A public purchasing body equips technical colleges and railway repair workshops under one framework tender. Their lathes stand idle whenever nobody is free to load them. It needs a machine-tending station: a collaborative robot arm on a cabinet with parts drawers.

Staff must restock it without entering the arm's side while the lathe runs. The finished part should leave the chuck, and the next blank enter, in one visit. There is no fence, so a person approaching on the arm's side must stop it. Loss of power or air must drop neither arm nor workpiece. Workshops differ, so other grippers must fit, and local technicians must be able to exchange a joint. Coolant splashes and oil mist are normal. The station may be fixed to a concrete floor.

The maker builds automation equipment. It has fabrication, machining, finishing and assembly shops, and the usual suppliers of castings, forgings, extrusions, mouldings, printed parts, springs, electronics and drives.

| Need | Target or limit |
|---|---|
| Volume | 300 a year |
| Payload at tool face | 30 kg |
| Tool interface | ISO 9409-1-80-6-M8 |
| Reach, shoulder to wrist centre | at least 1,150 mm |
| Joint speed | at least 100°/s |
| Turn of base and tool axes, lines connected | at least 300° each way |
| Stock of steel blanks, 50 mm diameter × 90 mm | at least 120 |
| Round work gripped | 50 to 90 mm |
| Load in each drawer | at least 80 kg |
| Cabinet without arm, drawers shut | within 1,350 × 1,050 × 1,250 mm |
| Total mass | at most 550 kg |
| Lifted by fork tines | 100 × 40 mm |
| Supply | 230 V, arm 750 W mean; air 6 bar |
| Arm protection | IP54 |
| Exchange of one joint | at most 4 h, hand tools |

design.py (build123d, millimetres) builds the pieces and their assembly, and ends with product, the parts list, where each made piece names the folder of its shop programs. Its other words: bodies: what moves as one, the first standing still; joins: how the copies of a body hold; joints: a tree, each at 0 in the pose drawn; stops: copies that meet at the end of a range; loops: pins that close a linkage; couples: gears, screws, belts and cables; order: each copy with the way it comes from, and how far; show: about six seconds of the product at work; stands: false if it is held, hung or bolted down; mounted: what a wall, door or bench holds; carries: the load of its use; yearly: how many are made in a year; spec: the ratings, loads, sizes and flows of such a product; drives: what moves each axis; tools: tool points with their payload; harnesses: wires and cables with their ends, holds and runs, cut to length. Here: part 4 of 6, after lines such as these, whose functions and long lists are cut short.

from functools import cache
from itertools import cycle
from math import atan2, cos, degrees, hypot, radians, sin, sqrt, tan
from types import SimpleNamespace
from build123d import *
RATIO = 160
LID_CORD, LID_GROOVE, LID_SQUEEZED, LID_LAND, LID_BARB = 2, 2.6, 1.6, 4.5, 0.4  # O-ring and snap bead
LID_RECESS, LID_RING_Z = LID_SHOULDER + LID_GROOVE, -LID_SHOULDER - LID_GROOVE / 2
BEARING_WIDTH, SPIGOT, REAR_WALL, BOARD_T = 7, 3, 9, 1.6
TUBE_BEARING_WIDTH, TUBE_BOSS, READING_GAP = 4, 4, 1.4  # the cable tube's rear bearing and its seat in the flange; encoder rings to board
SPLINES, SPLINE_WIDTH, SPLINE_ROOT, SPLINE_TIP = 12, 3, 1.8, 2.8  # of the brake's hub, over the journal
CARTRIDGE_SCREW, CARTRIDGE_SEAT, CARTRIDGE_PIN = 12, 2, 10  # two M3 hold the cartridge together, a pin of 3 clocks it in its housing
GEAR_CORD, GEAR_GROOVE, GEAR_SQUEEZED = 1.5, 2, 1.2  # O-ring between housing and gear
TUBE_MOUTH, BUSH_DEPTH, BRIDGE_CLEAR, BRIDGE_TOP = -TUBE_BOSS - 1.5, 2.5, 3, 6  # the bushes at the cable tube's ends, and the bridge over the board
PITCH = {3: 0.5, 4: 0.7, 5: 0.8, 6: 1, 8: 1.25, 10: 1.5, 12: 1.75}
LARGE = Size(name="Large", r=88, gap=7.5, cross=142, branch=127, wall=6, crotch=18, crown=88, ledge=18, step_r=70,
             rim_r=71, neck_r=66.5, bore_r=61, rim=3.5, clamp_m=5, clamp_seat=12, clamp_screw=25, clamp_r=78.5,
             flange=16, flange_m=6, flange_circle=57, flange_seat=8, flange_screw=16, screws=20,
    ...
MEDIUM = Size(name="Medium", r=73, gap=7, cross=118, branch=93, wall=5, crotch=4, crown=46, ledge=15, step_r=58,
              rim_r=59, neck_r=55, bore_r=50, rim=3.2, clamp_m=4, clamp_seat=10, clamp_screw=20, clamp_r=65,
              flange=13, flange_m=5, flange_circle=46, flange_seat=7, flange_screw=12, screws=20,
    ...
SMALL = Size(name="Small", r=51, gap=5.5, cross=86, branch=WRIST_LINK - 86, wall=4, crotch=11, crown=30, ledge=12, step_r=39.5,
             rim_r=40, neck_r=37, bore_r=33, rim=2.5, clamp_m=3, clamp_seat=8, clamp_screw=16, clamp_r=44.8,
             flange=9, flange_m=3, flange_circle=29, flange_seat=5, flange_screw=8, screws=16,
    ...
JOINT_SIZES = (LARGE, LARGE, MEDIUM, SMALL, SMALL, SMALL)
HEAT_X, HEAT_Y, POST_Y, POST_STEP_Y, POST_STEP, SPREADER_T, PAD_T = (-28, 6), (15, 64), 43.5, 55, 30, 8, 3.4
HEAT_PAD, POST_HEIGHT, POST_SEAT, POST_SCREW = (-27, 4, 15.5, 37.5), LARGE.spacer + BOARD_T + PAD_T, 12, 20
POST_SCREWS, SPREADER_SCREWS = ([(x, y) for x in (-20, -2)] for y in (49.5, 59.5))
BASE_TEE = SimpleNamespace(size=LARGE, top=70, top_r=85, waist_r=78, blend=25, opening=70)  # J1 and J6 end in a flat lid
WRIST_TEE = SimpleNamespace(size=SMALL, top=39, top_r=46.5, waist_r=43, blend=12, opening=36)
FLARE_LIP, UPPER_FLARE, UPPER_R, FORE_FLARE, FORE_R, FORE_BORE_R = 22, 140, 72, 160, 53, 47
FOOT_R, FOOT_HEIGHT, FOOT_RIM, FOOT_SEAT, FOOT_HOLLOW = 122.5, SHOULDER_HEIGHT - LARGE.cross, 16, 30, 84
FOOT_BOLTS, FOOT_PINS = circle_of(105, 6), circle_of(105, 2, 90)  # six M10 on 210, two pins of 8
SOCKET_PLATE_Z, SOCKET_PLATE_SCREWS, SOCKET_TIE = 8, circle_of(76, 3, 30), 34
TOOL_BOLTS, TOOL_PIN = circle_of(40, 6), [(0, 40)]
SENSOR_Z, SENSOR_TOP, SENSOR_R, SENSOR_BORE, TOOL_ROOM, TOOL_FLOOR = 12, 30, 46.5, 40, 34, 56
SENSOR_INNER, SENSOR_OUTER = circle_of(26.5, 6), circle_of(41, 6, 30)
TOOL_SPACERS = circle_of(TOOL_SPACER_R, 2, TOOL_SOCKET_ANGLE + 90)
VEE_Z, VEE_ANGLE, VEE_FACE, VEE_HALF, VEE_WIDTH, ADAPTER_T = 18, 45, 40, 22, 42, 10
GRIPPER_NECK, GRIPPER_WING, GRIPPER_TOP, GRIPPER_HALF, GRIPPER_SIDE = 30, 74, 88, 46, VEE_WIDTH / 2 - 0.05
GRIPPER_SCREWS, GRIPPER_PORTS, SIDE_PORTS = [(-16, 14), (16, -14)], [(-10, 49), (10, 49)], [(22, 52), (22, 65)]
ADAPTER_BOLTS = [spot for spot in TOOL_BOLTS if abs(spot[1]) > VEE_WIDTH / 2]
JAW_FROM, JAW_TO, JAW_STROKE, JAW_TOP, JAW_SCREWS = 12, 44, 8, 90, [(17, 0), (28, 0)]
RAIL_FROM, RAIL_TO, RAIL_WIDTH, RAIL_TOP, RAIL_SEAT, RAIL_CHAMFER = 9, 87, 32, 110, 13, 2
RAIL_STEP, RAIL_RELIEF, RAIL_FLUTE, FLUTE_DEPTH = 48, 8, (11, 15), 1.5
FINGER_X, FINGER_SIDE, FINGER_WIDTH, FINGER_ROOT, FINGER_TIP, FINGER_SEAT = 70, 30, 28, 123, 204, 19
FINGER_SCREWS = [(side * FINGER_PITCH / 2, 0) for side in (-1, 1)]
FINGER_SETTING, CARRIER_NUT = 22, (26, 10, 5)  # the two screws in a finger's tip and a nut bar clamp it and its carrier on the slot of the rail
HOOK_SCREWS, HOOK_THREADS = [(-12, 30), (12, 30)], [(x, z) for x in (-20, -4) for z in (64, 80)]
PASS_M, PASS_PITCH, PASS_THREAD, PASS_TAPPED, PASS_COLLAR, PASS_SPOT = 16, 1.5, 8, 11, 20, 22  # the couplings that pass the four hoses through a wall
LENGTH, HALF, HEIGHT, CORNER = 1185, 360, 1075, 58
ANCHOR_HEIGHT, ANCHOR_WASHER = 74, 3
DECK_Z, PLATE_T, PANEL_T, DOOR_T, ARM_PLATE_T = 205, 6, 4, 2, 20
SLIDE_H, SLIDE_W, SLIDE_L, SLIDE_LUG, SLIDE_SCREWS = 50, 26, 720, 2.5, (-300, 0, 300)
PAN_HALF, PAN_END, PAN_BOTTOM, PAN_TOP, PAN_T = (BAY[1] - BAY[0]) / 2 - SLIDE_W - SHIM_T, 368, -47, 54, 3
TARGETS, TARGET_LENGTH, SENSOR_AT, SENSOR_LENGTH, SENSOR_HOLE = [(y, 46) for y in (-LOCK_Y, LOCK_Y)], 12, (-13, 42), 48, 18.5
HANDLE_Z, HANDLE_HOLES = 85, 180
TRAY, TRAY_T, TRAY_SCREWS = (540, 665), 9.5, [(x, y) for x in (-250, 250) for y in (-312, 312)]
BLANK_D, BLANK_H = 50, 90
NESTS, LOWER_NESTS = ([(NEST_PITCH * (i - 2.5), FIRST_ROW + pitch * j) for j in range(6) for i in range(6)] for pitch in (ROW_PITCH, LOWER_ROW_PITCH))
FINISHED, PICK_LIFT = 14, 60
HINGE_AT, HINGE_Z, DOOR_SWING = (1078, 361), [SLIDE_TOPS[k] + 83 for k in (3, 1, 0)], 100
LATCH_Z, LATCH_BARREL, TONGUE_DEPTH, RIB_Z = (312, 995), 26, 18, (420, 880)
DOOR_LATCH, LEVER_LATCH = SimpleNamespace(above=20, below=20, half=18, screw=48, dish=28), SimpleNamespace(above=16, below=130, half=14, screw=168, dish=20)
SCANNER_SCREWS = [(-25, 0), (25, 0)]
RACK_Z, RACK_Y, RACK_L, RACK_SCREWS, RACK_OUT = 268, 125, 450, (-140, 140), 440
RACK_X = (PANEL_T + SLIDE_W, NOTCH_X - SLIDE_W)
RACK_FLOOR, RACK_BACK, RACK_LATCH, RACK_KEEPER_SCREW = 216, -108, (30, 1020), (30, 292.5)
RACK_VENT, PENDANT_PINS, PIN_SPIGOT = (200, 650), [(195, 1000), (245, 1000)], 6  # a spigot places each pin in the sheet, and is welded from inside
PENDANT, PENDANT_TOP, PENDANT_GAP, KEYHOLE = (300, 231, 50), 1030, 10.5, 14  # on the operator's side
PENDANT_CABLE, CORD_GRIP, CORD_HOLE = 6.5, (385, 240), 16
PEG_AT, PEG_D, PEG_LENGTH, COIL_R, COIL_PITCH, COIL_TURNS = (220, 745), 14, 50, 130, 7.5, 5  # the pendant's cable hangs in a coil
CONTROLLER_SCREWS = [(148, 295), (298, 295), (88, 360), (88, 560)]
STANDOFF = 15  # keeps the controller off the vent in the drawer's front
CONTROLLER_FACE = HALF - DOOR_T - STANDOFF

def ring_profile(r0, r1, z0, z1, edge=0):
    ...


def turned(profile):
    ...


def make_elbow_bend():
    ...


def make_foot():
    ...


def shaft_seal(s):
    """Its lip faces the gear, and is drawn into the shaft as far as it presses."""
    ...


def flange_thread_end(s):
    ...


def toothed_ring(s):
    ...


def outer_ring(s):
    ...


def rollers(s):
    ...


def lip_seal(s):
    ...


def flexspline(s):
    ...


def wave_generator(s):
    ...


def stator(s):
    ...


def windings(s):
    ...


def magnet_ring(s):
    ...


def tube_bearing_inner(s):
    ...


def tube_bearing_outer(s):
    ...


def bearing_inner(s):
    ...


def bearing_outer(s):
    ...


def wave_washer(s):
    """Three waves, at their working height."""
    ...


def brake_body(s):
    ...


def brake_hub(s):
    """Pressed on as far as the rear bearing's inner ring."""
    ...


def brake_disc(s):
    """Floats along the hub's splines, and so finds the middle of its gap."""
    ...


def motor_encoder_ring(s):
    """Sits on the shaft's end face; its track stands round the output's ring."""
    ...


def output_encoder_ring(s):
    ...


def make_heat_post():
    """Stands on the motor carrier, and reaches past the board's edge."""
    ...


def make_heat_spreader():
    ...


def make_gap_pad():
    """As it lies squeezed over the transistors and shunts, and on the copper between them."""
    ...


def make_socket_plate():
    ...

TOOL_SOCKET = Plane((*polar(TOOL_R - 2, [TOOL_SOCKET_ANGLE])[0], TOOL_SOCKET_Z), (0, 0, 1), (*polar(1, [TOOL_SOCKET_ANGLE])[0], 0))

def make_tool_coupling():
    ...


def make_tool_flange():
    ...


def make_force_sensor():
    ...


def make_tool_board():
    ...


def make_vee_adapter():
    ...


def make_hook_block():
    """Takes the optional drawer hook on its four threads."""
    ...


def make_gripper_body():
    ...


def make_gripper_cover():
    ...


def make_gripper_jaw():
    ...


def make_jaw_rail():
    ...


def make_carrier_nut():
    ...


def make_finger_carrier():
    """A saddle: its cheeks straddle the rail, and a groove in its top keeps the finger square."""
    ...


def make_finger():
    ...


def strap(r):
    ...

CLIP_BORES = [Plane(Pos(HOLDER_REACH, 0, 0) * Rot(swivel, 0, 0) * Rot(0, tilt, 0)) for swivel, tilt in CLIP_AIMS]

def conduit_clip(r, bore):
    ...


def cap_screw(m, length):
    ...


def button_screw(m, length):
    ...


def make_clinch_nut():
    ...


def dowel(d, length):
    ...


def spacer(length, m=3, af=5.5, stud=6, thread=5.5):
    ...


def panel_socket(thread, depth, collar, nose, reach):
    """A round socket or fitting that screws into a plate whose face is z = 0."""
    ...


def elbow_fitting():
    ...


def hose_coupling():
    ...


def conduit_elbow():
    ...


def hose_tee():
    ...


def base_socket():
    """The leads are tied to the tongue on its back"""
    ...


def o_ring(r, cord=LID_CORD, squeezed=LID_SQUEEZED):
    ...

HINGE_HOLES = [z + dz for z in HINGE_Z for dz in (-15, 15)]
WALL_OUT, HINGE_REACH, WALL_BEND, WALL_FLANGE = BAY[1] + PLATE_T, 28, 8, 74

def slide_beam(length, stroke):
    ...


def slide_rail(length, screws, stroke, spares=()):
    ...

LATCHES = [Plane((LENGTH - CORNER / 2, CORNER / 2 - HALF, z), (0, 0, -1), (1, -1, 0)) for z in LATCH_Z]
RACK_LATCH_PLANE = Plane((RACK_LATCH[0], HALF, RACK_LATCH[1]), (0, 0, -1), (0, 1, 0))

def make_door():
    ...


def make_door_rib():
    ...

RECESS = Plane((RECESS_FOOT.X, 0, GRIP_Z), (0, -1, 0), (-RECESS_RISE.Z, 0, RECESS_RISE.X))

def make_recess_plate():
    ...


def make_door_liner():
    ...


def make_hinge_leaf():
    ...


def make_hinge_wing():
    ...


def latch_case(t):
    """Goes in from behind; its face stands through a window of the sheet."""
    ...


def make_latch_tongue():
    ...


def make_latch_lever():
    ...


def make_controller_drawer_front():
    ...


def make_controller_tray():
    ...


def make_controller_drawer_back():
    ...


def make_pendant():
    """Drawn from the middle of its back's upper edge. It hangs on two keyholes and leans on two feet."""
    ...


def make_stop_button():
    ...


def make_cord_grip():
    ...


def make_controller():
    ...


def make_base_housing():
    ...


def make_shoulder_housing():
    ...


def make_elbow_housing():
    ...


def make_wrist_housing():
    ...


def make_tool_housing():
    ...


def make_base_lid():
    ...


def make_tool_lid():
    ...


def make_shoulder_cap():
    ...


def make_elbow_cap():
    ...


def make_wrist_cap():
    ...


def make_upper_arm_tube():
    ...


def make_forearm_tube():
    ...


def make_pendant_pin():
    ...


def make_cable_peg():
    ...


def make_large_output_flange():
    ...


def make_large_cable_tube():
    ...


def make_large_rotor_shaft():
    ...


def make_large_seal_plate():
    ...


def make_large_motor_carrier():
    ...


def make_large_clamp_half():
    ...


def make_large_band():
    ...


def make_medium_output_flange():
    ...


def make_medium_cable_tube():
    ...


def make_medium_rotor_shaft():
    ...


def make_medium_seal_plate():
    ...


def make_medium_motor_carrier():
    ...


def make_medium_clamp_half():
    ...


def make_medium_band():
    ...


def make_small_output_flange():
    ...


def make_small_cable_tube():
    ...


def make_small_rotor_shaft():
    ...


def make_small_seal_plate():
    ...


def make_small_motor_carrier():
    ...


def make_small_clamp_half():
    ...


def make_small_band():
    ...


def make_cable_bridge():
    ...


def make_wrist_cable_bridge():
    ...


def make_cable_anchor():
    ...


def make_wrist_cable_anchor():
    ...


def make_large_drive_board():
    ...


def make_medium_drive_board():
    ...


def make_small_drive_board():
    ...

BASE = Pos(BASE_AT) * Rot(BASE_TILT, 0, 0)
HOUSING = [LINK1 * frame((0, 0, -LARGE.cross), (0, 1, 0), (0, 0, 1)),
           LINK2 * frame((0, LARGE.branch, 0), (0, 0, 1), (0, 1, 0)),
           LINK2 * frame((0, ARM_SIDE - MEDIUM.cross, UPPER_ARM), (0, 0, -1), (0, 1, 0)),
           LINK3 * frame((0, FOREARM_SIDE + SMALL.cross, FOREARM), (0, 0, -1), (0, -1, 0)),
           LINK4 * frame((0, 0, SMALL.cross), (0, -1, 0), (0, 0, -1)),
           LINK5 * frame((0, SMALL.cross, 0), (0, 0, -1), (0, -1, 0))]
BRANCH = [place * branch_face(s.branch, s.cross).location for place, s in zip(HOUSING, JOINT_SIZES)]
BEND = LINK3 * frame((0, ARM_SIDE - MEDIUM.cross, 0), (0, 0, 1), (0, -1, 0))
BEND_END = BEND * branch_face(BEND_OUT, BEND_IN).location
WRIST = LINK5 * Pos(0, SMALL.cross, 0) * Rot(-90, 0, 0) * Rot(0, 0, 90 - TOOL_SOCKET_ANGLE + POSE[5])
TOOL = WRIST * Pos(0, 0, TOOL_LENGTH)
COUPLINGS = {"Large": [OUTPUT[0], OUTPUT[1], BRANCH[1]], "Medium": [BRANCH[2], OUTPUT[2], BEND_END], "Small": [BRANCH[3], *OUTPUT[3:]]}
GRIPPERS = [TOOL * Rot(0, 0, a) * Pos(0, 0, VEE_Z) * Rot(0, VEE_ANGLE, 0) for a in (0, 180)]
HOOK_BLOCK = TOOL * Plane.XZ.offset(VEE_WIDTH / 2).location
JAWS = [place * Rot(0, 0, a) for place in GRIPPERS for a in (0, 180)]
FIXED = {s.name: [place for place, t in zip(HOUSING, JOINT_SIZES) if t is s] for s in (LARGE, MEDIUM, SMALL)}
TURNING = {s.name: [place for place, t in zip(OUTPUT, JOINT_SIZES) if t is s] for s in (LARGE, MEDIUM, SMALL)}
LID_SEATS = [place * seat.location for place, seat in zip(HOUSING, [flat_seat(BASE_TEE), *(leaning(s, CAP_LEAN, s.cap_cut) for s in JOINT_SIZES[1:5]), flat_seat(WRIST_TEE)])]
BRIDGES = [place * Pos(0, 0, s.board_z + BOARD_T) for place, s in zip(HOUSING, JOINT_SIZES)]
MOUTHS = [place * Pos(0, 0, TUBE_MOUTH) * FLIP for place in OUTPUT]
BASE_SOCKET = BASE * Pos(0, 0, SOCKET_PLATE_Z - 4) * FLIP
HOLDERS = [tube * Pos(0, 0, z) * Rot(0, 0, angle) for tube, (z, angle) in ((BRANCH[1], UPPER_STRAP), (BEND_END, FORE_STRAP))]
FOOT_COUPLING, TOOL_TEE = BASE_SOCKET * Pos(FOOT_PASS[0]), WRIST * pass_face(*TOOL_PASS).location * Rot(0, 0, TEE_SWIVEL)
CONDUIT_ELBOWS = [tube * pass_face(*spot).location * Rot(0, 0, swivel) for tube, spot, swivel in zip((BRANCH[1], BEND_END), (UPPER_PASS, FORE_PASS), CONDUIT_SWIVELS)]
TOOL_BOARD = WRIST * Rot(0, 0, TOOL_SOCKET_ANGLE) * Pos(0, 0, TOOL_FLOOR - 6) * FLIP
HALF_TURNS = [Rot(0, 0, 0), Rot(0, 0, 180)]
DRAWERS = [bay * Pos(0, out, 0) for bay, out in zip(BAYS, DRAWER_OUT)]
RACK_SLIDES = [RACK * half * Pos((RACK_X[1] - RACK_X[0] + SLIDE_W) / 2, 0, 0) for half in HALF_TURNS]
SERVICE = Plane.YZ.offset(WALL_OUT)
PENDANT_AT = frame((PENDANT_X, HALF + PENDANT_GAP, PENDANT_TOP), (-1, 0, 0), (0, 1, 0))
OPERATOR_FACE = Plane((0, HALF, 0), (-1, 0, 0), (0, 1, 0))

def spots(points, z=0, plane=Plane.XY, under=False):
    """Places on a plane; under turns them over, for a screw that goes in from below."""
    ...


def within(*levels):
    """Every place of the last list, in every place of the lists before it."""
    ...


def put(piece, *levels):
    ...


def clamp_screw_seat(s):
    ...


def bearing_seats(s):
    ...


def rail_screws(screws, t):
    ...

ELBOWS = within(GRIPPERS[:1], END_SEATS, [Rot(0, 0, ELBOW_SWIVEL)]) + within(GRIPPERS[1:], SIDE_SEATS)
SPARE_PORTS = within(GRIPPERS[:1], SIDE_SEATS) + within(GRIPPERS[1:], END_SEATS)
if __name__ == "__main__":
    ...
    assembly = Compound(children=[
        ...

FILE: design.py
        *put(turned(ring_profile(3.2, 9, 0, 1.6)), DRAWERS, spots(TRAY_SCREWS, PAN_BOTTOM + PAN_T + TRAY_T)),  # Tray washer
        *put(make_clinch_nut(), DRAWERS, spots(TRAY_SCREWS, PAN_BOTTOM, under=True)),  # Tray nut
        *put(button_screw(6, 20), DRAWERS, spots(TRAY_SCREWS, PAN_BOTTOM + PAN_T + TRAY_T + 1.6)),  # Tray screw
        *put(dowel(BLANK_D, BLANK_H), DRAWERS[:1], spots(NESTS[FINISHED:], PAN_BOTTOM + PAN_T)),  # Blank
        *put(turned(ring_profile(BLANK_D / 2 - 6, BLANK_D / 2, 0, BLANK_H, 1)), DRAWERS[:1], spots(NESTS[:FINISHED], PAN_BOTTOM + PAN_T)),  # Bored part
        Pos() * make_door(),  # Door-1
        *put(make_door_rib(), [Pos(0, 0, z) for z in RIB_Z]),  # Door rib
        RECESS.location * make_recess_plate(),  # Recess plate-1
        Plane.YZ.location * Pos(0, DECK_Z + 10, LENGTH - 2 * DOOR_T) * make_door_liner(),  # Door liner-1
        *put(make_hinge_leaf(), [Pos(*HINGE_AT, z) for z in HINGE_Z]),  # Hinge leaf
        *put(make_hinge_wing(), [Pos(*HINGE_AT, z) for z in HINGE_Z]),  # Hinge wing
        *put(button_screw(5, 10), spots([(HINGE_AT[1] - HINGE_REACH, z) for z in HINGE_HOLES], 4, SERVICE)),  # Leaf screw
        *put(button_screw(5, 8), spots([(-HINGE_AT[0] - HINGE_REACH, z) for z in HINGE_HOLES], 0, OPERATOR_FACE)),  # Wing screw
        *put(latch_case(DOOR_LATCH), [plane.location for plane in LATCHES]),  # Latch case
        *put(make_latch_tongue(), [plane.location * Rot(0, 0, -90) for plane in LATCHES]),  # Latch tongue
        RACK_LATCH_PLANE.location * latch_case(LEVER_LATCH),  # Lever latch case-1
        RACK_LATCH_PLANE.location * Rot(0, 0, 180) * make_latch_lever(),  # Latch lever-1
        *put(button_screw(5, 8), [*(plane.location * Pos(DOOR_LATCH.screw, 0) for plane in LATCHES), RACK_LATCH_PLANE.location * Pos(LEVER_LATCH.screw, 0)]),  # Latch screw
        *put(slide_rail(RACK_L, RACK_SCREWS, RACK_OUT / 2), RACK_SLIDES),  # Controller cabinet rail
        *put(slide_beam(RACK_L, RACK_OUT / 2), RACK_SLIDES),  # Controller slide beam
        *put(slide_rail(RACK_L, RACK_SCREWS, RACK_OUT / 2), RACK_SLIDES, HALF_TURNS[1:]),  # Controller drawer rail
        *put(button_screw(6, 12), within(RACK_SLIDES[:1], rail_screws(RACK_SCREWS, PLATE_T)) + within(RACK_SLIDES[1:], rail_screws(RACK_SCREWS, PANEL_T))),  # Controller rail screw
        *put(button_screw(6, 12), RACK_SLIDES, HALF_TURNS[1:], rail_screws(RACK_SCREWS, PAN_T)),  # Controller tray screw
        Pos() * make_controller_drawer_front(),  # Controller drawer front-1
        Pos() * make_controller_tray(),  # Controller tray-1
        Plane.XZ.location * Pos(sum(RACK_X) / 2, RACK_FLOOR, -RACK_BACK) * make_controller_drawer_back(),  # Controller drawer back-1
        *put(make_pendant_pin(), spots([(-x, z) for x, z in PENDANT_PINS], 0, OPERATOR_FACE)),  # Pendant pin
        OPERATOR_FACE.location * Pos(-PEG_AT[0], PEG_AT[1]) * make_cable_peg(),  # Cable peg-1
        PENDANT_AT * make_pendant(),  # Pendant-1
        PENDANT_AT * Pos(105, -29, PENDANT[2]) * make_stop_button(),  # Stop button-1
        OPERATOR_FACE.location * Pos(-CORD_GRIP[0], CORD_GRIP[1]) * make_cord_grip(),  # Cord grip-1
        Pos() * make_controller(),  # Controller-1
        *put(spacer(STANDOFF, 6, 10, 8, 11), spots([(-x, z) for x, z in CONTROLLER_SCREWS], CONTROLLER_FACE - HALF, OPERATOR_FACE)),  # Controller standoff
        *put(button_screw(6, 12), spots([(-x, z) for x, z in CONTROLLER_SCREWS], 0, OPERATOR_FACE)),  # Controller screw
        BASE * make_foot(),  # Foot-1
        *put(cap_screw(10, 45), [BASE], spots(FOOT_BOLTS, FOOT_SEAT)),  # Foot bolt
        *put(dowel(8, 20), [BASE], spots(FOOT_PINS, -12)),  # Foot pin
        BASE * Pos(0, 0, SOCKET_PLATE_Z - 4) * make_socket_plate(),  # Socket plate-1
        *put(button_screw(4, 12), [BASE], spots(SOCKET_PLATE_SCREWS, SOCKET_PLATE_Z - 4, under=True)),  # Socket plate screw
        BASE_SOCKET * base_socket(),  # Base socket-1
        FOOT_COUPLING * hose_coupling(),  # Hose coupling-1
        HOUSING[0] * make_base_housing(),  # Base housing-1
        HOUSING[1] * make_shoulder_housing(),  # Shoulder housing-1
        BRANCH[1] * make_upper_arm_tube(),  # Upper arm tube-1
        HOUSING[2] * make_elbow_housing(),  # Elbow housing-1
        BEND * make_elbow_bend(),  # Elbow bend-1
        BEND_END * make_forearm_tube(),  # Forearm tube-1
        *put(make_wrist_housing(), HOUSING[3:5]),  # Wrist housing
        HOUSING[5] * make_tool_housing(),  # Tool housing-1
        LID_SEATS[0] * make_base_lid(),  # Base lid-1
        LID_SEATS[1] * make_shoulder_cap(),  # Shoulder cap-1
        LID_SEATS[2] * make_elbow_cap(),  # Elbow cap-1
        *put(make_wrist_cap(), LID_SEATS[3:5]),  # Wrist cap
        LID_SEATS[5] * make_tool_lid(),  # Tool lid-1
        LID_SEATS[0] * Pos(0, 0, LID_RING_Z) * o_ring(BASE_TEE.opening),  # Base lid seal-1
        LID_SEATS[1] * Pos(0, 0, LID_RING_Z) * o_ring(LARGE.opening),  # Shoulder cap seal-1
        LID_SEATS[2] * Pos(0, 0, LID_RING_Z) * o_ring(MEDIUM.opening),  # Elbow cap seal-1
        *put(o_ring(SMALL.opening), LID_SEATS[3:5], [Pos(0, 0, LID_RING_Z)]),  # Wrist cap seal
        LID_SEATS[5] * Pos(0, 0, LID_RING_Z) * o_ring(WRIST_TEE.opening),  # Tool lid seal-1
        *put(make_large_output_flange(), TURNING["Large"]),  # Large output flange
        *put(make_large_cable_tube(), TURNING["Large"]),  # Large cable tube
        *put(toothed_ring(LARGE), TURNING["Large"]),  # Large toothed ring
        *put(cap_screw(LARGE.flange_m, LARGE.flange_screw), TURNING["Large"], spots(LARGE.flange_holes, LARGE.flange_seat, under=True)),  # Large flange screw
        *put(output_encoder_ring(LARGE), TURNING["Large"]),  # Large output encoder ring
        *put(outer_ring(LARGE), FIXED["Large"]),  # Large outer ring
        *put(rollers(LARGE), FIXED["Large"]),  # Large crossed rollers
        *put(lip_seal(LARGE), FIXED["Large"]),  # Large lip seal
        *put(flexspline(LARGE), FIXED["Large"]),  # Large flexspline
        *put(wave_generator(LARGE), FIXED["Large"]),  # Large wave generator
        *put(cap_screw(LARGE.gear_m, LARGE.gear_screw), FIXED["Large"], spots(LARGE.gear_holes, LARGE.flange + 1, under=True)),  # Large gear screw
        *put(make_large_rotor_shaft(), FIXED["Large"]),  # Large rotor shaft
        *put(magnet_ring(LARGE), FIXED["Large"]),  # Large rotor
        *put(bearing_inner(LARGE), FIXED["Large"], bearing_seats(LARGE)),  # Large bearing inner ring
        *put(bearing_outer(LARGE), FIXED["Large"], bearing_seats(LARGE)),  # Large bearing outer ring
        *put(tube_bearing_inner(LARGE), FIXED["Large"], [Pos(0, 0, LARGE.brake_top)]),  # Large tube bearing inner ring
        *put(tube_bearing_outer(LARGE), FIXED["Large"], [Pos(0, 0, LARGE.brake_top)]),  # Large tube bearing outer ring
        *put(make_large_motor_carrier(), FIXED["Large"]),  # Large motor carrier
        *put(button_screw(3, CARTRIDGE_SCREW), FIXED["Large"], spots(LARGE.carrier_screws, LARGE.seat_z - CARTRIDGE_SEAT)),  # Large cartridge screw
        *put(dowel(3, CARTRIDGE_PIN), FIXED["Large"], spots(LARGE.carrier_pin, LARGE.carrier_z)),  # Large cartridge pin
        *put(make_large_seal_plate(), FIXED["Large"]),  # Large seal plate
        *put(shaft_seal(LARGE), FIXED["Large"]),  # Large shaft seal
        *put(wave_washer(LARGE), TURNING["Large"], [Pos(0, 0, LARGE.washer_z)]),  # Large wave washer
        *put(o_ring(LARGE.gear_r, GEAR_CORD, GEAR_SQUEEZED), FIXED["Large"], [Pos(0, 0, LARGE.groove_z)]),  # Large gear seal
        *put(stator(LARGE), FIXED["Large"]),  # Large stator
        *put(windings(LARGE), FIXED["Large"]),  # Large windings
        *put(brake_body(LARGE), FIXED["Large"]),  # Large brake
        *put(brake_hub(LARGE), FIXED["Large"]),  # Large brake hub
        *put(brake_disc(LARGE), FIXED["Large"]),  # Large brake disc
        *put(cap_screw(3, LARGE.spacer - 5), FIXED["Large"], spots(LARGE.brake_holes, LARGE.brake_top)),  # Large brake screw
        *put(motor_encoder_ring(LARGE), FIXED["Large"]),  # Large motor encoder ring
        *put(spacer(LARGE.spacer), FIXED["Large"], spots(LARGE.spacer_holes, LARGE.brake_z)),  # Large board spacer
        *put(cap_screw(3, 6), FIXED["Large"], spots(LARGE.spacer_holes[:1], LARGE.board_z + BOARD_T)),  # Large board screw
        *put(make_large_clamp_half(), COUPLINGS["Large"], HALF_TURNS),  # Large clamp half
        *put(cap_screw(LARGE.clamp_m, LARGE.clamp_screw), COUPLINGS["Large"], HALF_TURNS, clamp_screw_seat(LARGE)),  # Large clamp screw
        *put(make_large_band(), COUPLINGS["Large"]),  # Large band
        *put(make_medium_output_flange(), TURNING["Medium"]),  # Medium output flange
        *put(make_medium_cable_tube(), TURNING["Medium"]),  # Medium cable tube
        *put(toothed_ring(MEDIUM), TURNING["Medium"]),  # Medium toothed ring
        *put(cap_screw(MEDIUM.flange_m, MEDIUM.flange_screw), TURNING["Medium"], spots(MEDIUM.flange_holes, MEDIUM.flange_seat, under=True)),  # Medium flange screw
        *put(output_encoder_ring(MEDIUM), TURNING["Medium"]),  # Medium output encoder ring
        *put(outer_ring(MEDIUM), FIXED["Medium"]),  # Medium outer ring
        *put(rollers(MEDIUM), FIXED["Medium"]),  # Medium crossed rollers
        *put(lip_seal(MEDIUM), FIXED["Medium"]),  # Medium lip seal
        *put(flexspline(MEDIUM), FIXED["Medium"]),  # Medium flexspline
        *put(wave_generator(MEDIUM), FIXED["Medium"]),  # Medium wave generator
        *put(cap_screw(MEDIUM.gear_m, MEDIUM.gear_screw), FIXED["Medium"], spots(MEDIUM.gear_holes, MEDIUM.flange + 1, under=True)),  # Medium gear screw
        *put(make_medium_rotor_shaft(), FIXED["Medium"]),  # Medium rotor shaft
        *put(magnet_ring(MEDIUM), FIXED["Medium"]),  # Medium rotor
        *put(bearing_inner(MEDIUM), FIXED["Medium"], bearing_seats(MEDIUM)),  # Medium bearing inner ring
        *put(bearing_outer(MEDIUM), FIXED["Medium"], bearing_seats(MEDIUM)),  # Medium bearing outer ring
        *put(tube_bearing_inner(MEDIUM), FIXED["Medium"], [Pos(0, 0, MEDIUM.brake_top)]),  # Medium tube bearing inner ring
        *put(tube_bearing_outer(MEDIUM), FIXED["Medium"], [Pos(0, 0, MEDIUM.brake_top)]),  # Medium tube bearing outer ring
        *put(make_medium_motor_carrier(), FIXED["Medium"]),  # Medium motor carrier
        *put(button_screw(3, CARTRIDGE_SCREW), FIXED["Medium"], spots(MEDIUM.carrier_screws, MEDIUM.seat_z - CARTRIDGE_SEAT)),  # Medium cartridge screw
        *put(dowel(3, CARTRIDGE_PIN), FIXED["Medium"], spots(MEDIUM.carrier_pin, MEDIUM.carrier_z)),  # Medium cartridge pin
        *put(make_medium_seal_plate(), FIXED["Medium"]),  # Medium seal plate
        *put(shaft_seal(MEDIUM), FIXED["Medium"]),  # Medium shaft seal
        *put(wave_washer(MEDIUM), TURNING["Medium"], [Pos(0, 0, MEDIUM.washer_z)]),  # Medium wave washer
        *put(o_ring(MEDIUM.gear_r, GEAR_CORD, GEAR_SQUEEZED), FIXED["Medium"], [Pos(0, 0, MEDIUM.groove_z)]),  # Medium gear seal
        *put(stator(MEDIUM), FIXED["Medium"]),  # Medium stator
        *put(windings(MEDIUM), FIXED["Medium"]),  # Medium windings
        *put(brake_body(MEDIUM), FIXED["Medium"]),  # Medium brake
        *put(brake_hub(MEDIUM), FIXED["Medium"]),  # Medium brake hub
        *put(brake_disc(MEDIUM), FIXED["Medium"]),  # Medium brake disc
        *put(cap_screw(3, MEDIUM.spacer - 5), FIXED["Medium"], spots(MEDIUM.brake_holes, MEDIUM.brake_top)),  # Medium brake screw
        *put(motor_encoder_ring(MEDIUM), FIXED["Medium"]),  # Medium motor encoder ring
        *put(spacer(MEDIUM.spacer), FIXED["Medium"], spots(MEDIUM.spacer_holes, MEDIUM.brake_z)),  # Medium board spacer
        *put(cap_screw(3, 6), FIXED["Medium"], spots(MEDIUM.spacer_holes[:1], MEDIUM.board_z + BOARD_T)),  # Medium board screw
        *put(make_medium_clamp_half(), COUPLINGS["Medium"], HALF_TURNS),  # Medium clamp half
        *put(cap_screw(MEDIUM.clamp_m, MEDIUM.clamp_screw), COUPLINGS["Medium"], HALF_TURNS, clamp_screw_seat(MEDIUM)),  # Medium clamp screw
        *put(make_medium_band(), COUPLINGS["Medium"]),  # Medium band
        *put(make_small_output_flange(), TURNING["Small"]),  # Small output flange
        *put(make_small_cable_tube(), TURNING["Small"]),  # Small cable tube
        *put(toothed_ring(SMALL), TURNING["Small"]),  # Small toothed ring
        *put(cap_screw(SMALL.flange_m, SMALL.flange_screw), TURNING["Small"], spots(SMALL.flange_holes, SMALL.flange_seat, under=True)),  # Small flange screw
        *put(output_encoder_ring(SMALL), TURNING["Small"]),  # Small output encoder ring
        *put(outer_ring(SMALL), FIXED["Small"]),  # Small outer ring
        *put(rollers(SMALL), FIXED["Small"]),  # Small crossed rollers
        *put(lip_seal(SMALL), FIXED["Small"]),  # Small lip seal
        *put(flexspline(SMALL), FIXED["Small"]),  # Small flexspline
        *put(wave_generator(SMALL), FIXED["Small"]),  # Small wave generator
        *put(cap_screw(SMALL.gear_m, SMALL.gear_screw), FIXED["Small"], spots(SMALL.gear_holes, SMALL.flange + 1, under=True)),  # Small gear screw
        *put(make_small_rotor_shaft(), FIXED["Small"]),  # Small rotor shaft
        *put(magnet_ring(SMALL), FIXED["Small"]),  # Small rotor
        *put(bearing_inner(SMALL), FIXED["Small"], bearing_seats(SMALL)),  # Small bearing inner ring
        *put(bearing_outer(SMALL), FIXED["Small"], bearing_seats(SMALL)),  # Small bearing outer ring
        *put(tube_bearing_inner(SMALL), FIXED["Small"], [Pos(0, 0, SMALL.brake_top)]),  # Small tube bearing inner ring
        *put(tube_bearing_outer(SMALL), FIXED["Small"], [Pos(0, 0, SMALL.brake_top)]),  # Small tube bearing outer ring
        *put(make_small_motor_carrier(), FIXED["Small"]),  # Small motor carrier
        *put(button_screw(3, CARTRIDGE_SCREW), FIXED["Small"], spots(SMALL.carrier_screws, SMALL.seat_z - CARTRIDGE_SEAT)),  # Small cartridge screw
        *put(dowel(3, CARTRIDGE_PIN), FIXED["Small"], spots(SMALL.carrier_pin, SMALL.carrier_z)),  # Small cartridge pin
        *put(make_small_seal_plate(), FIXED["Small"]),  # Small seal plate
        *put(shaft_seal(SMALL), FIXED["Small"]),  # Small shaft seal
        *put(wave_washer(SMALL), TURNING["Small"], [Pos(0, 0, SMALL.washer_z)]),  # Small wave washer
        *put(o_ring(SMALL.gear_r, GEAR_CORD, GEAR_SQUEEZED), FIXED["Small"], [Pos(0, 0, SMALL.groove_z)]),  # Small gear seal
        *put(stator(SMALL), FIXED["Small"]),  # Small stator
        *put(windings(SMALL), FIXED["Small"]),  # Small windings
        *put(brake_body(SMALL), FIXED["Small"]),  # Small brake
        *put(brake_hub(SMALL), FIXED["Small"]),  # Small brake hub
        *put(brake_disc(SMALL), FIXED["Small"]),  # Small brake disc
        *put(cap_screw(3, SMALL.spacer - 5), FIXED["Small"], spots(SMALL.brake_holes, SMALL.brake_top)),  # Small brake screw
        *put(motor_encoder_ring(SMALL), FIXED["Small"]),  # Small motor encoder ring
        *put(spacer(SMALL.spacer), FIXED["Small"], spots(SMALL.spacer_holes, SMALL.brake_z)),  # Small board spacer
        *put(cap_screw(3, 6), FIXED["Small"], spots(SMALL.spacer_holes[:1], SMALL.board_z + BOARD_T)),  # Small board screw
        *put(make_small_clamp_half(), COUPLINGS["Small"], HALF_TURNS),  # Small clamp half
        *put(cap_screw(SMALL.clamp_m, SMALL.clamp_screw), COUPLINGS["Small"], HALF_TURNS, clamp_screw_seat(SMALL)),  # Small clamp screw
        *put(make_small_band(), COUPLINGS["Small"]),  # Small band
        *put(make_large_drive_board(), FIXED["Large"], [Pos(0, 0, LARGE.board_z)]),  # Large drive board
        *put(make_medium_drive_board(), FIXED["Medium"], [Pos(0, 0, MEDIUM.board_z)]),  # Medium drive board
        *put(make_small_drive_board(), FIXED["Small"], [Pos(0, 0, SMALL.board_z)]),  # Small drive board
        *put(make_heat_post(), FIXED["Large"], [Pos(0, 0, LARGE.brake_z)]),  # Heat post
        *put(cap_screw(4, POST_SCREW), FIXED["Large"], spots(POST_SCREWS, LARGE.brake_z + POST_SEAT)),  # Post screw
        *put(make_gap_pad(), BRIDGES[:2]),  # Gap pad
        *put(make_heat_spreader(), BRIDGES[:2], [Pos(0, 0, PAD_T)]),  # Heat spreader
        *put(button_screw(4, 16), BRIDGES[:2], spots(SPREADER_SCREWS, PAD_T + SPREADER_T)),  # Spreader screw
        *put(make_cable_bridge(), BRIDGES[:3]),  # Cable bridge
        *put(make_wrist_cable_bridge(), BRIDGES[3:]),  # Wrist cable bridge
        *put(cap_screw(3, 12), [place * seat for place, s in zip(BRIDGES, JOINT_SIZES) for seat in spots(s.spacer_holes[1:], BRIDGE_TOP)]),  # Bridge screw
        MOUTHS[1] * make_cable_anchor(),  # Cable anchor-1
        *put(make_wrist_cable_anchor(), MOUTHS[3:]),  # Wrist cable anchor
        WRIST * make_tool_coupling(),  # Tool coupling-1
        WRIST * make_force_sensor(),  # Force sensor-1
        WRIST * make_tool_flange(),  # Tool flange-1
        *put(cap_screw(5, 16), [WRIST], spots(SENSOR_INNER, 6, under=True)),  # Sensor hub screw
        *put(cap_screw(4, 20), [WRIST], spots(SENSOR_OUTER, SENSOR_Z + 6, under=True)),  # Sensor rim screw
        TOOL_BOARD * make_tool_board(),  # Tool board-1
        *put(spacer(6), [WRIST], spots(TOOL_SPACERS, TOOL_FLOOR, under=True)),  # Tool board spacer
        *put(cap_screw(3, 6), [WRIST], spots(TOOL_SPACERS, TOOL_FLOOR - 6 - BOARD_T, under=True)),  # Tool board screw
        WRIST * TOOL_SOCKET.location * panel_socket(8, 14, 11, 8, 3),  # Tool socket-1
        TOOL_TEE * hose_tee(),  # Hose tee-1
        *put(dowel(8, 16), [TOOL], spots(TOOL_PIN, -7)),  # Tool pin
        TOOL * make_vee_adapter(),  # Vee adapter-1
        *put(cap_screw(8, 20), [TOOL], spots(ADAPTER_BOLTS, ADAPTER_T)),  # Adapter bolt
        HOOK_BLOCK * make_hook_block(),  # Hook block-1
        *put(cap_screw(6, 45), [TOOL], spots(HOOK_SCREWS, 7 - VEE_WIDTH / 2, Plane.XZ, under=True)),  # Hook block screw
        *put(make_gripper_body(), GRIPPERS),  # Gripper
        *put(make_gripper_cover(), GRIPPERS, [Pos(0, 0, GRIPPER_TOP)]),  # Gripper cover
        *put(cap_screw(5, 30), GRIPPERS, spots(GRIPPER_SCREWS, VEE_FACE + 20)),  # Gripper screw
        *put(elbow_fitting(), ELBOWS),  # Elbow fitting
        *put(button_screw(5, 4), SPARE_PORTS),  # Port plug
        *put(make_gripper_jaw(), JAWS),  # Gripper jaw
        *put(make_jaw_rail(), JAWS, [Pos(0, 0, JAW_TOP)]),  # Jaw rail
        *put(cap_screw(5, 20), JAWS, spots(JAW_SCREWS, JAW_TOP + RAIL_SEAT)),  # Jaw rail screw
        *put(make_finger_carrier(), JAWS, [Pos(FINGER_X, 0, RAIL_TOP)]),  # Finger carrier
        *put(make_carrier_nut(), JAWS, [Pos(FINGER_X, 0, JAW_TOP + RAIL_RELIEF - CARRIER_NUT[2])]),  # Carrier nut
        *put(make_finger(), JAWS, [Pos(FINGER_X, 0, FINGER_ROOT)]),  # Finger
        *put(cap_screw(5, 50), JAWS, [Pos(FINGER_X, 0, FINGER_ROOT + FINGER_SEAT)], spots(FINGER_SCREWS)),  # Finger screw

        *put(conduit_elbow(), CONDUIT_ELBOWS),  # Conduit elbow
        HOLDERS[0] * strap(UPPER_R),  # Upper arm strap-1
        HOLDERS[0] * conduit_clip(UPPER_R, CLIP_BORES[0]),  # Upper arm clip-1
        HOLDERS[1] * strap(FORE_R),  # Forearm strap-1
        HOLDERS[1] * conduit_clip(FORE_R, CLIP_BORES[1]),  # Forearm clip-1
    ])


# ======== The product


def point(place, x=0, y=0, z=0):
    return [round(v, 3) for v in (place * Pos(x, y, z)).position]


def way(place, x=0, y=0, z=1):
    return [round(v, 6) for v in (place * Pos(x, y, z)).position - place.position]


def lot(name, count=1, k=0):
    """The names of the k-th lot of so many copies."""
    return [f"{name}-{k * count + n + 1}" for n in range(count)]


def threads(m, z0, z1, points=((0, 0),), plane=Plane.XY, pitch=None, male=False):
    return [{"male": male, "d": m, "pitch": pitch or PITCH[m], "from": point(plane.location, x, y, z0), "to": point(plane.location, x, y, z1)} for x, y in points]


def made(material, finish, *names):
    return {name: {"folder": name.lower().replace(" ", "_"), "material": material, "finish": finish} for name in names}


def bought(name, material, finish, grams, **more):
    return {"bought": name, "material": material, "finish": finish, "grams": grams, **more}


def step(copies, direction=(0, 0, 1), travel=60):
    return {"put": [copies] if isinstance(copies, str) else list(copies), "from": list(direction), "travel": travel}


def group(name, first, *steps):
    return {"group": name, "steps": [{"put": [first]}, *steps]}


BLACK, GREY, BLUE, SILVER = "#2b2b2d paint", "#77797b paint", "#9cc0d8 plastic", "anodised aluminium"
STEEL, ALUMINIUM = "mild steel S235", "aluminium 6061-T6"
PIECES = {
    **made(STEEL, BLACK, "Base plate", "Robot side skirt", "Operator side skirt", "Fork wall", "Plinth cover", "Riser", "Deck", "Inner wall", "Service wall", "Pedestal panel", "Partition",
           "Arm plate", "Door keeper", "Controller drawer keeper", "Drawer pan", "Drawer front", "Door", "Door rib", "Recess plate", "Controller drawer front",
           "Controller tray", "Controller drawer back", "Pendant pin", "Cable peg", "Connection panel", "Service cover", "Lock block", "Duct side", "Duct lid"),
    **made(STEEL, "zinc steel", "Socket plate", "Slide shim", "Carrier nut"),
    **made(STEEL, "blackened steel", "Balance shaft", "Balance lever"),
    **made("stainless steel 304", "stainless steel", "Latch bar"),
    **made(ALUMINIUM, "#4a86ab paint", "Top plate", "Scanner seat"),
    **made("PA12", "#2b2b2d plastic", "Grommet hood", "Cable bridge", "Wrist cable bridge", "Cable anchor", "Wrist cable anchor"),
    **made(ALUMINIUM, "aluminium", "Heat post", "Heat spreader"),
    **made("HDPE", "#1c1c1c plastic", "Part tray", "Lower part tray"),
    **made("ABS", "white plastic", "Door liner"),
    **made("aluminium A356", GREY, "Base housing", "Shoulder housing", "Elbow housing", "Elbow bend", "Wrist housing", "Tool housing"),
    **made("ABS", BLUE, "Shoulder cap", "Elbow cap", "Wrist cap"),
    **made("ABS", "#949698 plastic", "Base lid", "Tool lid"),
    **made(ALUMINIUM, SILVER, "Foot", "Upper arm tube", "Forearm tube", "Tool flange"),
    **made(ALUMINIUM, "#e6e6e6 anodised", "Vee adapter", "Hook block", "Finger"),
    **made("aluminium 7075-T6", "aluminium", "Tool coupling"),
    **made(ALUMINIUM, "#18181a anodised", "Jaw rail", "Finger carrier"),
    **made("FR4", "green", "Large drive board", "Medium drive board", "Small drive board", "Tool board"),
    **{name: {"bought": size} for size, names in {
        "ISO4017 M12x80": ["Levelling screw"], "ISO4032 M12": ["Levelling nut"], "ISO7380 M8x16": ["Top screw"], "ISO7380 M8x12": ["Keeper screw", "Handle screw"],
        "ISO7380 M4x10": ["Panel screw"], "ISO7380 M4x6": ["Duct screw"], "ISO7380 M6x20": ["Tray screw"], "ISO4032 M6": ["Earth nut", "Guide nut"], "CLINCH M6": ["Front nut", "Tray nut"],
        "ISO7380 M5x10": ["Leaf screw"], "ISO4762 M6x40": ["Scanner screw"], "ISO7380 M5x6": ["DIN rail screw"], "ISO7380 M6x16": ["Cabinet rail screw"],
        "ISO7380 M6x12": ["Drawer rail screw", "Controller rail screw", "Controller tray screw", "Controller screw", "Front screw"], "NYLON M8": ["Guide washer"],
        "ISO7380 M5x8": ["Wing screw", "Latch screw"], "ISO4762 M10x45": ["Foot bolt"], "ISO2338 8x20": ["Foot pin"], "ISO2338 8x16": ["Tool pin"], "ISO7380 M4x12": ["Socket plate screw"],
        "ISO4762 M5x16": ["Sensor hub screw"], "ISO4762 M5x20": ["Jaw rail screw"], "ISO4762 M4x20": ["Sensor rim screw", "Post screw"], "ISO4762 M3x6": ["Tool board screw"], "ISO4762 M8x20": ["Adapter bolt"],
        "ISO4762 M5x12": ["Target screw"], "ISO4032 M5": ["Target nut"], "ISO4032 M16": ["Anchor nut"], "ISO7089 M16": ["Anchor washer"], "ISO7380 M4x8": ["Cover screw", "Saddle screw"],
        "ISO4762 M6x45": ["Hook block screw"], "ISO4762 M5x30": ["Gripper screw"], "ISO4762 M5x50": ["Finger screw"], "ISO4762 M4x30": ["Fan screw"],
        "ISO7380 M4x16": ["Filter screw", "Spreader screw"], "ISO4762 M3x12": ["Bridge screw"]}.items() for name in names},
    **{f"{name} seal": {"bought": f"ORING {2 * opening}x{LID_CORD}"} for name, opening in (
        ("Base lid", BASE_TEE.opening), ("Shoulder cap", LARGE.opening), ("Elbow cap", MEDIUM.opening), ("Wrist cap", SMALL.opening), ("Tool lid", WRIST_TEE.opening))},
    "Lock pin": bought("hardened dowel pin 8 m6 x 30, ISO 8734", "hardened steel", "ground steel", 12.5),
    "Floor anchor": bought("bonded anchor rod M16 x 200, 8.8, set 125 deep in concrete, 20 kN", "steel", "zinc steel", 110, threads=threads(16, 0, ANCHOR_HEIGHT, pitch=2, male=True)),
    "Tray washer": bought("large washer 6.4 x 18 x 1.6, ISO 7093", "steel", "zinc steel", 2.8),
    "Guide screw": bought("shoulder screw 8 x 6, M6, 12.9", "alloy steel", "bright steel", 10, threads=threads(6, 0, -9.5, male=True)),
    "Hood screw": bought("thread-forming screw for plastics 5 x 25", "steel", "zinc steel", 4, threads=threads(5, 0, -25, pitch=-2.2, male=True)),
    "Hood grommet": bought("rubber grommet 10.5 in a hole of 22", "rubber EPDM", "black rubber", 3),
    **{name: bought(f"{kind}, M16 x 1.5, four hoses 3 to four hoses 4, with sealing ring", "PA6", "black plastic", grams, threads=threads(PASS_M, 0, -PASS_THREAD, pitch=PASS_PITCH, male=True))
       for name, kind, grams in (("Hose coupling", "straight multi-way hose coupling", 12), ("Hose tee", "swivel tee multi-way hose coupling", 18),
                                 ("Conduit elbow", "swivel elbow for conduit 28 with multi-way hose coupling", 35))},
    "Gap pad": bought("soft thermal gap pad 31 x 22 x 4, 6 W/mK, insulating, one side adhesive", "silicone rubber", "grey rubber", 8),
    "Air filter": bought("louvred air filter 150 x 150 with mat, IP54", "ABS", "black plastic", 110),
    "Controller standoff": bought(f"male-female hexagon standoff M6 x {STANDOFF} + 8", "steel", "zinc steel", 9, threads=threads(6, 0, -8, male=True) + threads(6, STANDOFF, STANDOFF - 11)),
    "Wall grommet": bought("rubber grommet 14 in a hole of 22, for plate 6", "rubber EPDM", "black rubber", 4),
    **{name: bought("self-adhesive cable tie mount 20 x 20", "PA6", "black plastic", 1.3) for name in ("Tie mount", "Upper arm tie mount", "Forearm tie mount")},
    "Cable saddle": bought("screw-on cable tie saddle 20 x 36, for M4", "PA6", "black plastic", 2.5),
    "Earth stud": bought("earthing weld stud M6 x 16 with contact flange 14, steel 4.8, copper plated", STEEL, "copper plated steel", 4, threads=threads(6, 2, 16, male=True)),
    "Lift pin": bought("plain weld stud 8 x 20, ISO 13918 UD", STEEL, BLACK, 7.8),
    "Lever pin": bought("slotted spring pin ISO 8752 4 x 20, heavy duty, 11.24 kN", "spring steel", "oiled spring steel", 1.2),
    "Cord grip": bought("snap-in strain relief bush for cable 6.5, in a hole of 16", "PA6", "black plastic", 2.5),
    "Power supply": bought("rail-mounted power supply 230 V to 24 V 60 W, with fuse", "PC", "grey plastic", 260),
    "Handle": bought("bridge handle 180, M8 inserts", "PA6-GF30", "#252527 plastic", 170, threads=threads(8, 0, -11, [(x * HANDLE_HOLES / 2, 0) for x in (-1, 1)], Plane.XZ)),
    "Blank": bought("sawn steel blank 50 x 90", "steel", "steel", 1385, prop=True),
    "Bored part": bought("turned steel sleeve 50 x 38 x 90", "steel", "steel", 585, prop=True),
    "Mains inlet": bought("round mains inlet, 3-pole, 250 V, with fuse 10 A and padlock cap, M20", "PA6", "black plastic", 30, threads=threads(20, 0, -18, pitch=1.5, male=True)),
    "Machine socket": bought("M12 panel socket, 8-pin", "brass", "nickel", 18, threads=threads(16, 0, -14, pitch=1.5, male=True)),
    "Stop socket": bought("M12 panel socket, 12-pin", "brass", "nickel", 18, threads=threads(16, 0, -14, pitch=1.5, male=True)),
    "Network socket": bought("RJ45 panel feed-through, M24", "PA6", "black plastic", 22, threads=threads(24, 0, -26, pitch=1.5, male=True)),
    "Air inlet": bought("push-in bulkhead fitting 12 to 8, M20", "brass", "nickel", 55, threads=threads(20, 0, -24, pitch=1.5, male=True)),
    "Base socket": bought("M23 panel socket with strain relief, 8-pin, four contacts of 28 A that crimp up to 4 mm2", "brass", "nickel", 50, threads=threads(20, 0, -8, pitch=1.5, male=True)),
    "Tool socket": bought("M8 panel socket, 8-pin", "brass", "nickel", 5, threads=threads(8, 0, -14, pitch=1, male=True)),
    "Elbow fitting": bought("push-in swivel elbow M5 for hose 4", "brass", "black plastic", 6, threads=threads(5, 0, -4, male=True)),
    "Port plug": bought("blanking plug M5 with sealing ring", "brass", "nickel", 1.5, threads=threads(5, 0, -4, male=True)),
    "Drawer sensor": bought("inductive sensor M18 x 1, 24 V NPN, 5 mm, with cable", "brass", "nickel", 60, threads=threads(18, 0, SENSOR_LENGTH, pitch=1, male=True)),
    "Sensor nut": bought("panel nut M18 x 1", "brass", "nickel", 8, threads=threads(18, 0, 4, pitch=1)),
    "DIN rail": bought("slotted top hat rail 35 x 7.5 x 520", "steel", "zinc steel", 180),
    "Signal hub": bought("rail-mounted I/O module 24 V, 9 sensor inputs, 4 valve outputs, 17-pin trunk, Ethernet coupler", "PA6", "grey plastic", 420),
    "Valve block": bought("valve manifold with two bistable 5/2 solenoid valves 24 V 1 W, rail clip", "PA6", "grey plastic", 380),
    "Air unit": bought("filter regulator G1/4 with gauge, non-return valve and pressure switch 24 V, 10 bar, rail clip", "PA6", "grey plastic", 420),
    "Controller": bought("robot controller 100 to 240 V 1400 W, arm supply 48 V 22 A (45 A for 2 s) with brake resistor, fused 24 V outputs, with fuse, mains switch, two-channel stop circuit, two-channel safeguard input and safety-rated position limits", "steel", "light grey paint", 12000,
                         threads=threads(6, -CONTROLLER_FACE, 12 - CONTROLLER_FACE, CONTROLLER_SCREWS, Plane.XZ)),
    "Force sensor": bought("six-axis force and torque sensor 93 x 18, bore 40, 3.3 V", "aluminium", "aluminium", 220, threads=threads(5, SENSOR_Z, SENSOR_Z + 11, SENSOR_INNER)),
    **{f"{limb} {part}": bought(f"clip with ball insert for conduit 28, with hook-and-loop strap for {2 * r}", material, finish, grams)
       for limb, r in (("Upper arm", UPPER_R), ("Forearm", FORE_R)) for part, material, finish, grams in (("clip", "PA6", "black plastic", 40), ("strap", "fabric webbing", "black fabric", 10))},
}
scanner, hinge, latch = "safety laser scanner 24 V 4 W, 275 degrees, two OSSD outputs", "screw-on stop hinge 50, opens 100 degrees", "quarter-turn latch with wing knob and detent"
lever_latch, fan = "quarter-turn latch with lever and detent", "axial fan 120 x 120 x 25, 24 V, 135 m3/h"
gripper = f"parallel gripper with double-acting air cylinder and pilot check valves that keep the grip, {JAW_STROKE} mm a jaw, 550 N at 6 bar"
pendant = "teach pendant 24 V with 12 inch screen and two-channel emergency stop"
PIECES |= {
    "Pendant": bought(pendant, "PC", "#3a3b3d plastic", 1790),
    "Stop button": bought(pendant, "PA6", "#c0281e plastic", 10),
    "Scanner": bought(scanner, "aluminium", "#e0a820 paint", 600, threads=threads(6, 20, 32, SCANNER_SCREWS)),
    "Scanner display": bought(scanner, "PC", "#1c3550 plastic", 8),
    "Scanner optics": bought(scanner, "PC", "#202022 plastic", 150),
    "Scanner lid": bought(scanner, "aluminium", "#e0a820 paint", 60),
    "Hinge leaf": bought(hinge, "steel", "blackened steel", 70),
    "Hinge wing": bought(hinge, "steel", "blackened steel", 85, threads=threads(5, 3, 9, [(HINGE_REACH, z) for z in (-15, 15)], Plane.XZ)),
    "Fan": bought(fan, "PBT", "black plastic", 101.5),
    "Fan rotor": bought(fan, "PBT", "black plastic", 70),
    "Lever latch case": bought(lever_latch, "zinc", "black paint", 220, threads=threads(5, -DOOR_T, -DOOR_T - 7, [(LEVER_LATCH.screw, 0)])),
    "Latch lever": bought(lever_latch, "steel", "blackened steel", 110),
    "Latch case": bought(latch, "zinc", "black paint", 110, threads=threads(5, -DOOR_T, -DOOR_T - 7, [(DOOR_LATCH.screw, 0)])),
    "Latch tongue": bought(latch, "steel", "blackened steel", 45),
    "Gripper": bought(gripper, "aluminium", "#c0a878 paint", 420,
                      threads=threads(5, GRIPPER_NECK, GRIPPER_NECK - 5, GRIPPER_PORTS, Plane.YZ) + threads(5, -GRIPPER_SIDE, 5 - GRIPPER_SIDE, SIDE_PORTS, Plane.XZ)),
    "Gripper cover": bought(gripper, "steel", "#18181a paint", 30),
    "Gripper jaw": bought(gripper, "hardened steel", "blackened steel", 45, threads=threads(5, JAW_TOP, JAW_TOP - 9, JAW_SCREWS)),
}
for (fixed, beam, moving), slide, length, screws in (
        (("Cabinet rail", "Slide beam", "Drawer rail"), "two-way telescopic ball slide 50 x 26 x 720, 150 kg a pair, buffered end stops", SLIDE_L, SLIDE_SCREWS),
        (("Controller cabinet rail", "Controller slide beam", "Controller drawer rail"), "telescopic ball slide 50 x 26 x 450, full extension", RACK_L, RACK_SCREWS)):
    tapping = threads(6, SLIDE_W / 2, 2, [(y, -SLIDE_H / 2) for y in screws], Plane.YZ)
    PIECES |= {name: bought(slide, "steel", "zinc steel", round(2 * length), threads=tapping) for name in (fixed, moving)} | {beam: bought(slide, "steel", "zinc steel", round(3.5 * length))}

# Grams of toothed ring, outer ring, rollers, flexspline, wave generator; stack, windings, rotor; a bearing; brake, its disc and hub; and the motor's and the brake's N m
# A joint's rated torque is its reducer's limit for average torque. Through a gear of 70 % efficiency its motor holds a little more without end.
CATALOGUE = {"Large": (930, 1900, 170, 330, 700, 703, 420, 470, 32, 700, 80, 5.5, 6.5), "Medium": (570, 1160, 80, 210, 380, 329, 185, 216, 26, 410, 60, 2.7, 3.5),
             "Small": (170, 410, 25, 80, 85, 90, 80, 63, 22, 160, 35, 0.75, 1)}
for s in (LARGE, MEDIUM, SMALL):
    g, n = CATALOGUE[s.name], s.name
    gear = f"strain wave reducer, high-torque hat set {s.gear} with crossed roller output bearing, {RATIO} to 1, average {s.rated} N m, peak {s.peak} N m"
    motor = f"frameless torque motor {s.motor} x {s.stack}, bore {s.rotor_bore}, {g[11]} N m, wound for {s.speed * RATIO // 6} rpm at 48 V"
    bearing, brake = f"thin section bearing {s.journal} x {s.journal + 12} x 7, radial, sealed 2RS, clearance C3", f"spring-applied hollow-shaft brake {g[12]} N m, 24 V {s.brake_watts} W, splined disc"
    tube_bearing = f"thin section bearing {s.tube} x {s.tube_bearing} x {TUBE_BEARING_WIDTH}, radial, sealed 2RS"
    PIECES |= {
        **made("alloy steel 42CrMo4", "blackened steel", f"{n} output flange", f"{n} rotor shaft"),
        **made(ALUMINIUM, "aluminium", f"{n} cable tube", f"{n} motor carrier", f"{n} seal plate"),
        **made("aluminium 7075-T6", "#222224 anodised", f"{n} clamp half"),
        **made("rubber NBR", "black rubber", f"{n} band"),
        f"{n} toothed ring": bought(gear, "bearing steel", "bright steel", g[0], threads=threads(s.flange_m, s.flange, flange_thread_end(s), s.flange_holes)),
        f"{n} outer ring": bought(gear, "bearing steel", "grey steel", g[1], threads=threads(3, s.carrier_z - s.brim, s.carrier_z - s.brim - 9, s.carrier_screws)),
        f"{n} crossed rollers": bought(gear, "bearing steel", "ground steel", g[2]),
        f"{n} lip seal": bought(gear, "rubber NBR", "black rubber", s.seal * 2),
        f"{n} flexspline": bought(gear, "alloy steel", "bright steel", g[3]),
        f"{n} wave generator": bought(gear, "bearing steel", "bright steel", g[4]),
        f"{n} stator": bought(motor, "laminated silicon steel", "steel", g[5]),
        f"{n} windings": bought(motor, "copper, potted", "copper", g[6]),
        f"{n} rotor": bought(motor, "steel ring with neodymium magnets", "nickel", g[7]),
        f"{n} bearing inner ring": bought(bearing, "bearing steel", "ground steel", g[8] * 0.4),
        f"{n} bearing outer ring": bought(bearing, "bearing steel", "ground steel", g[8] * 0.6),
        f"{n} tube bearing inner ring": bought(tube_bearing, "bearing steel", "ground steel", s.tube / 10),
        f"{n} tube bearing outer ring": bought(tube_bearing, "bearing steel", "ground steel", s.tube / 5),
        f"{n} shaft seal": bought(f"radial shaft seal {s.land} x {s.shaft_seal[0]} x {s.shaft_seal[1]}, FKM", "rubber FKM", "black rubber", s.land / 4),
        f"{n} cartridge screw": {"bought": f"ISO7380 M3x{CARTRIDGE_SCREW}"},
        f"{n} cartridge pin": {"bought": f"ISO2338 3x{CARTRIDGE_PIN}"},
        f"{n} wave washer": bought(f"wave spring washer {s.journal + 11.6} x {s.journal + 6.4} x {s.wave}, free height 3, {2.5 * s.journal:g} N", "spring steel", "bright steel", s.journal / 25, flexible=True),
        f"{n} gear seal": {"bought": f"ORING {2 * s.gear_r}x{GEAR_CORD}"},
        f"{n} brake": bought(brake, "steel", "zinc steel", g[9]),
        f"{n} brake disc": bought(brake, "steel", "blackened steel", g[10] - round(0.7 * s.journal)),
        f"{n} brake hub": bought(f"splined hub, {SPLINES} teeth, bore {s.journal}", "steel", "blackened steel", round(0.7 * s.journal)),
        f"{n} motor encoder ring": bought(f"incremental magnetic encoder ring {2 * s.motor_ring:g}, bore {s.journal}, axial track, poles 1.28 wide", "steel", "blackened steel", round(s.motor_ring**2 / 20)),
        f"{n} output encoder ring": bought(f"absolute magnetic encoder ring {2 * s.output_ring:g}, bore {s.tube - 1}, axial master and nonius tracks, poles 1.28 wide", "steel", "blackened steel", round(s.output_ring**2 / 15)),
        f"{n} board spacer": bought(f"male-female hexagon standoff M3 x {s.spacer} + 6", "brass", "brass", s.spacer / 5, threads=threads(3, 0, -6, male=True) + threads(3, s.spacer, s.spacer - 5.5)),
        **{f"{n} {name} screw": {"bought": f"ISO4762 M{m}x{length}"} for name, m, length in (
            ("flange", s.flange_m, s.flange_screw), ("gear", s.gear_m, s.gear_screw), ("brake", 3, s.spacer - 5), ("board", 3, 6), ("clamp", s.clamp_m, s.clamp_screw))},
    }
PIECES["Tool board spacer"] = bought("male-female hexagon standoff M3 x 6 + 6", "brass", "brass", 1.3, threads=threads(3, 0, -6, male=True) + threads(3, 6, 0.5))

LINKS = ["frame", "shoulder", "upper arm", "forearm", "wrist 1", "wrist 2", "tool"]
AXES = ["J1 base", "J2 shoulder", "J3 elbow", "J4 wrist 1", "J5 wrist 2", "J6 wrist 3"]
HOUSINGS = ["Base housing-1", "Shoulder housing-1", "Elbow housing-1", "Wrist housing-1", "Wrist housing-2", "Tool housing-1"]
LIDS = ["Base lid-1", "Shoulder cap-1", "Elbow cap-1", "Wrist cap-1", "Wrist cap-2", "Tool lid-1"]
LID_SEALS = [name.replace("-", " seal-") for name in LIDS]
BOARDS = lot("Large drive board", 2) + lot("Medium drive board") + lot("Small drive board", 3)
BRIDGE_COPIES, ANCHOR_COPIES = lot("Cable bridge", 3) + lot("Wrist cable bridge", 3), [None, "Cable anchor-1", None, *lot("Wrist cable anchor", 3)]
TRAYS = ["Part tray-1", *lot("Lower part tray", 3)]
BODIES, JOINS, JOINTS, LOOPS, COUPLES, DRIVES, STOPS = {name: [] for name in LINKS}, [], [], [], [], [], []
EAST, WEST, NORTH, SOUTH, ABOVE, BELOW = (1, 0, 0), (-1, 0, 0), (0, 1, 0), (0, -1, 0), (0, 0, 1), (0, 0, -1)


def of_joint(k, name, count=1):
    """The copy, or the copies, of a piece in joint k."""
    s = JOINT_SIZES[k]
    names = lot(f"{s.name} {name}", count, sum(t is s for t in JOINT_SIZES[:k]))
    return names if count > 1 else names[0]
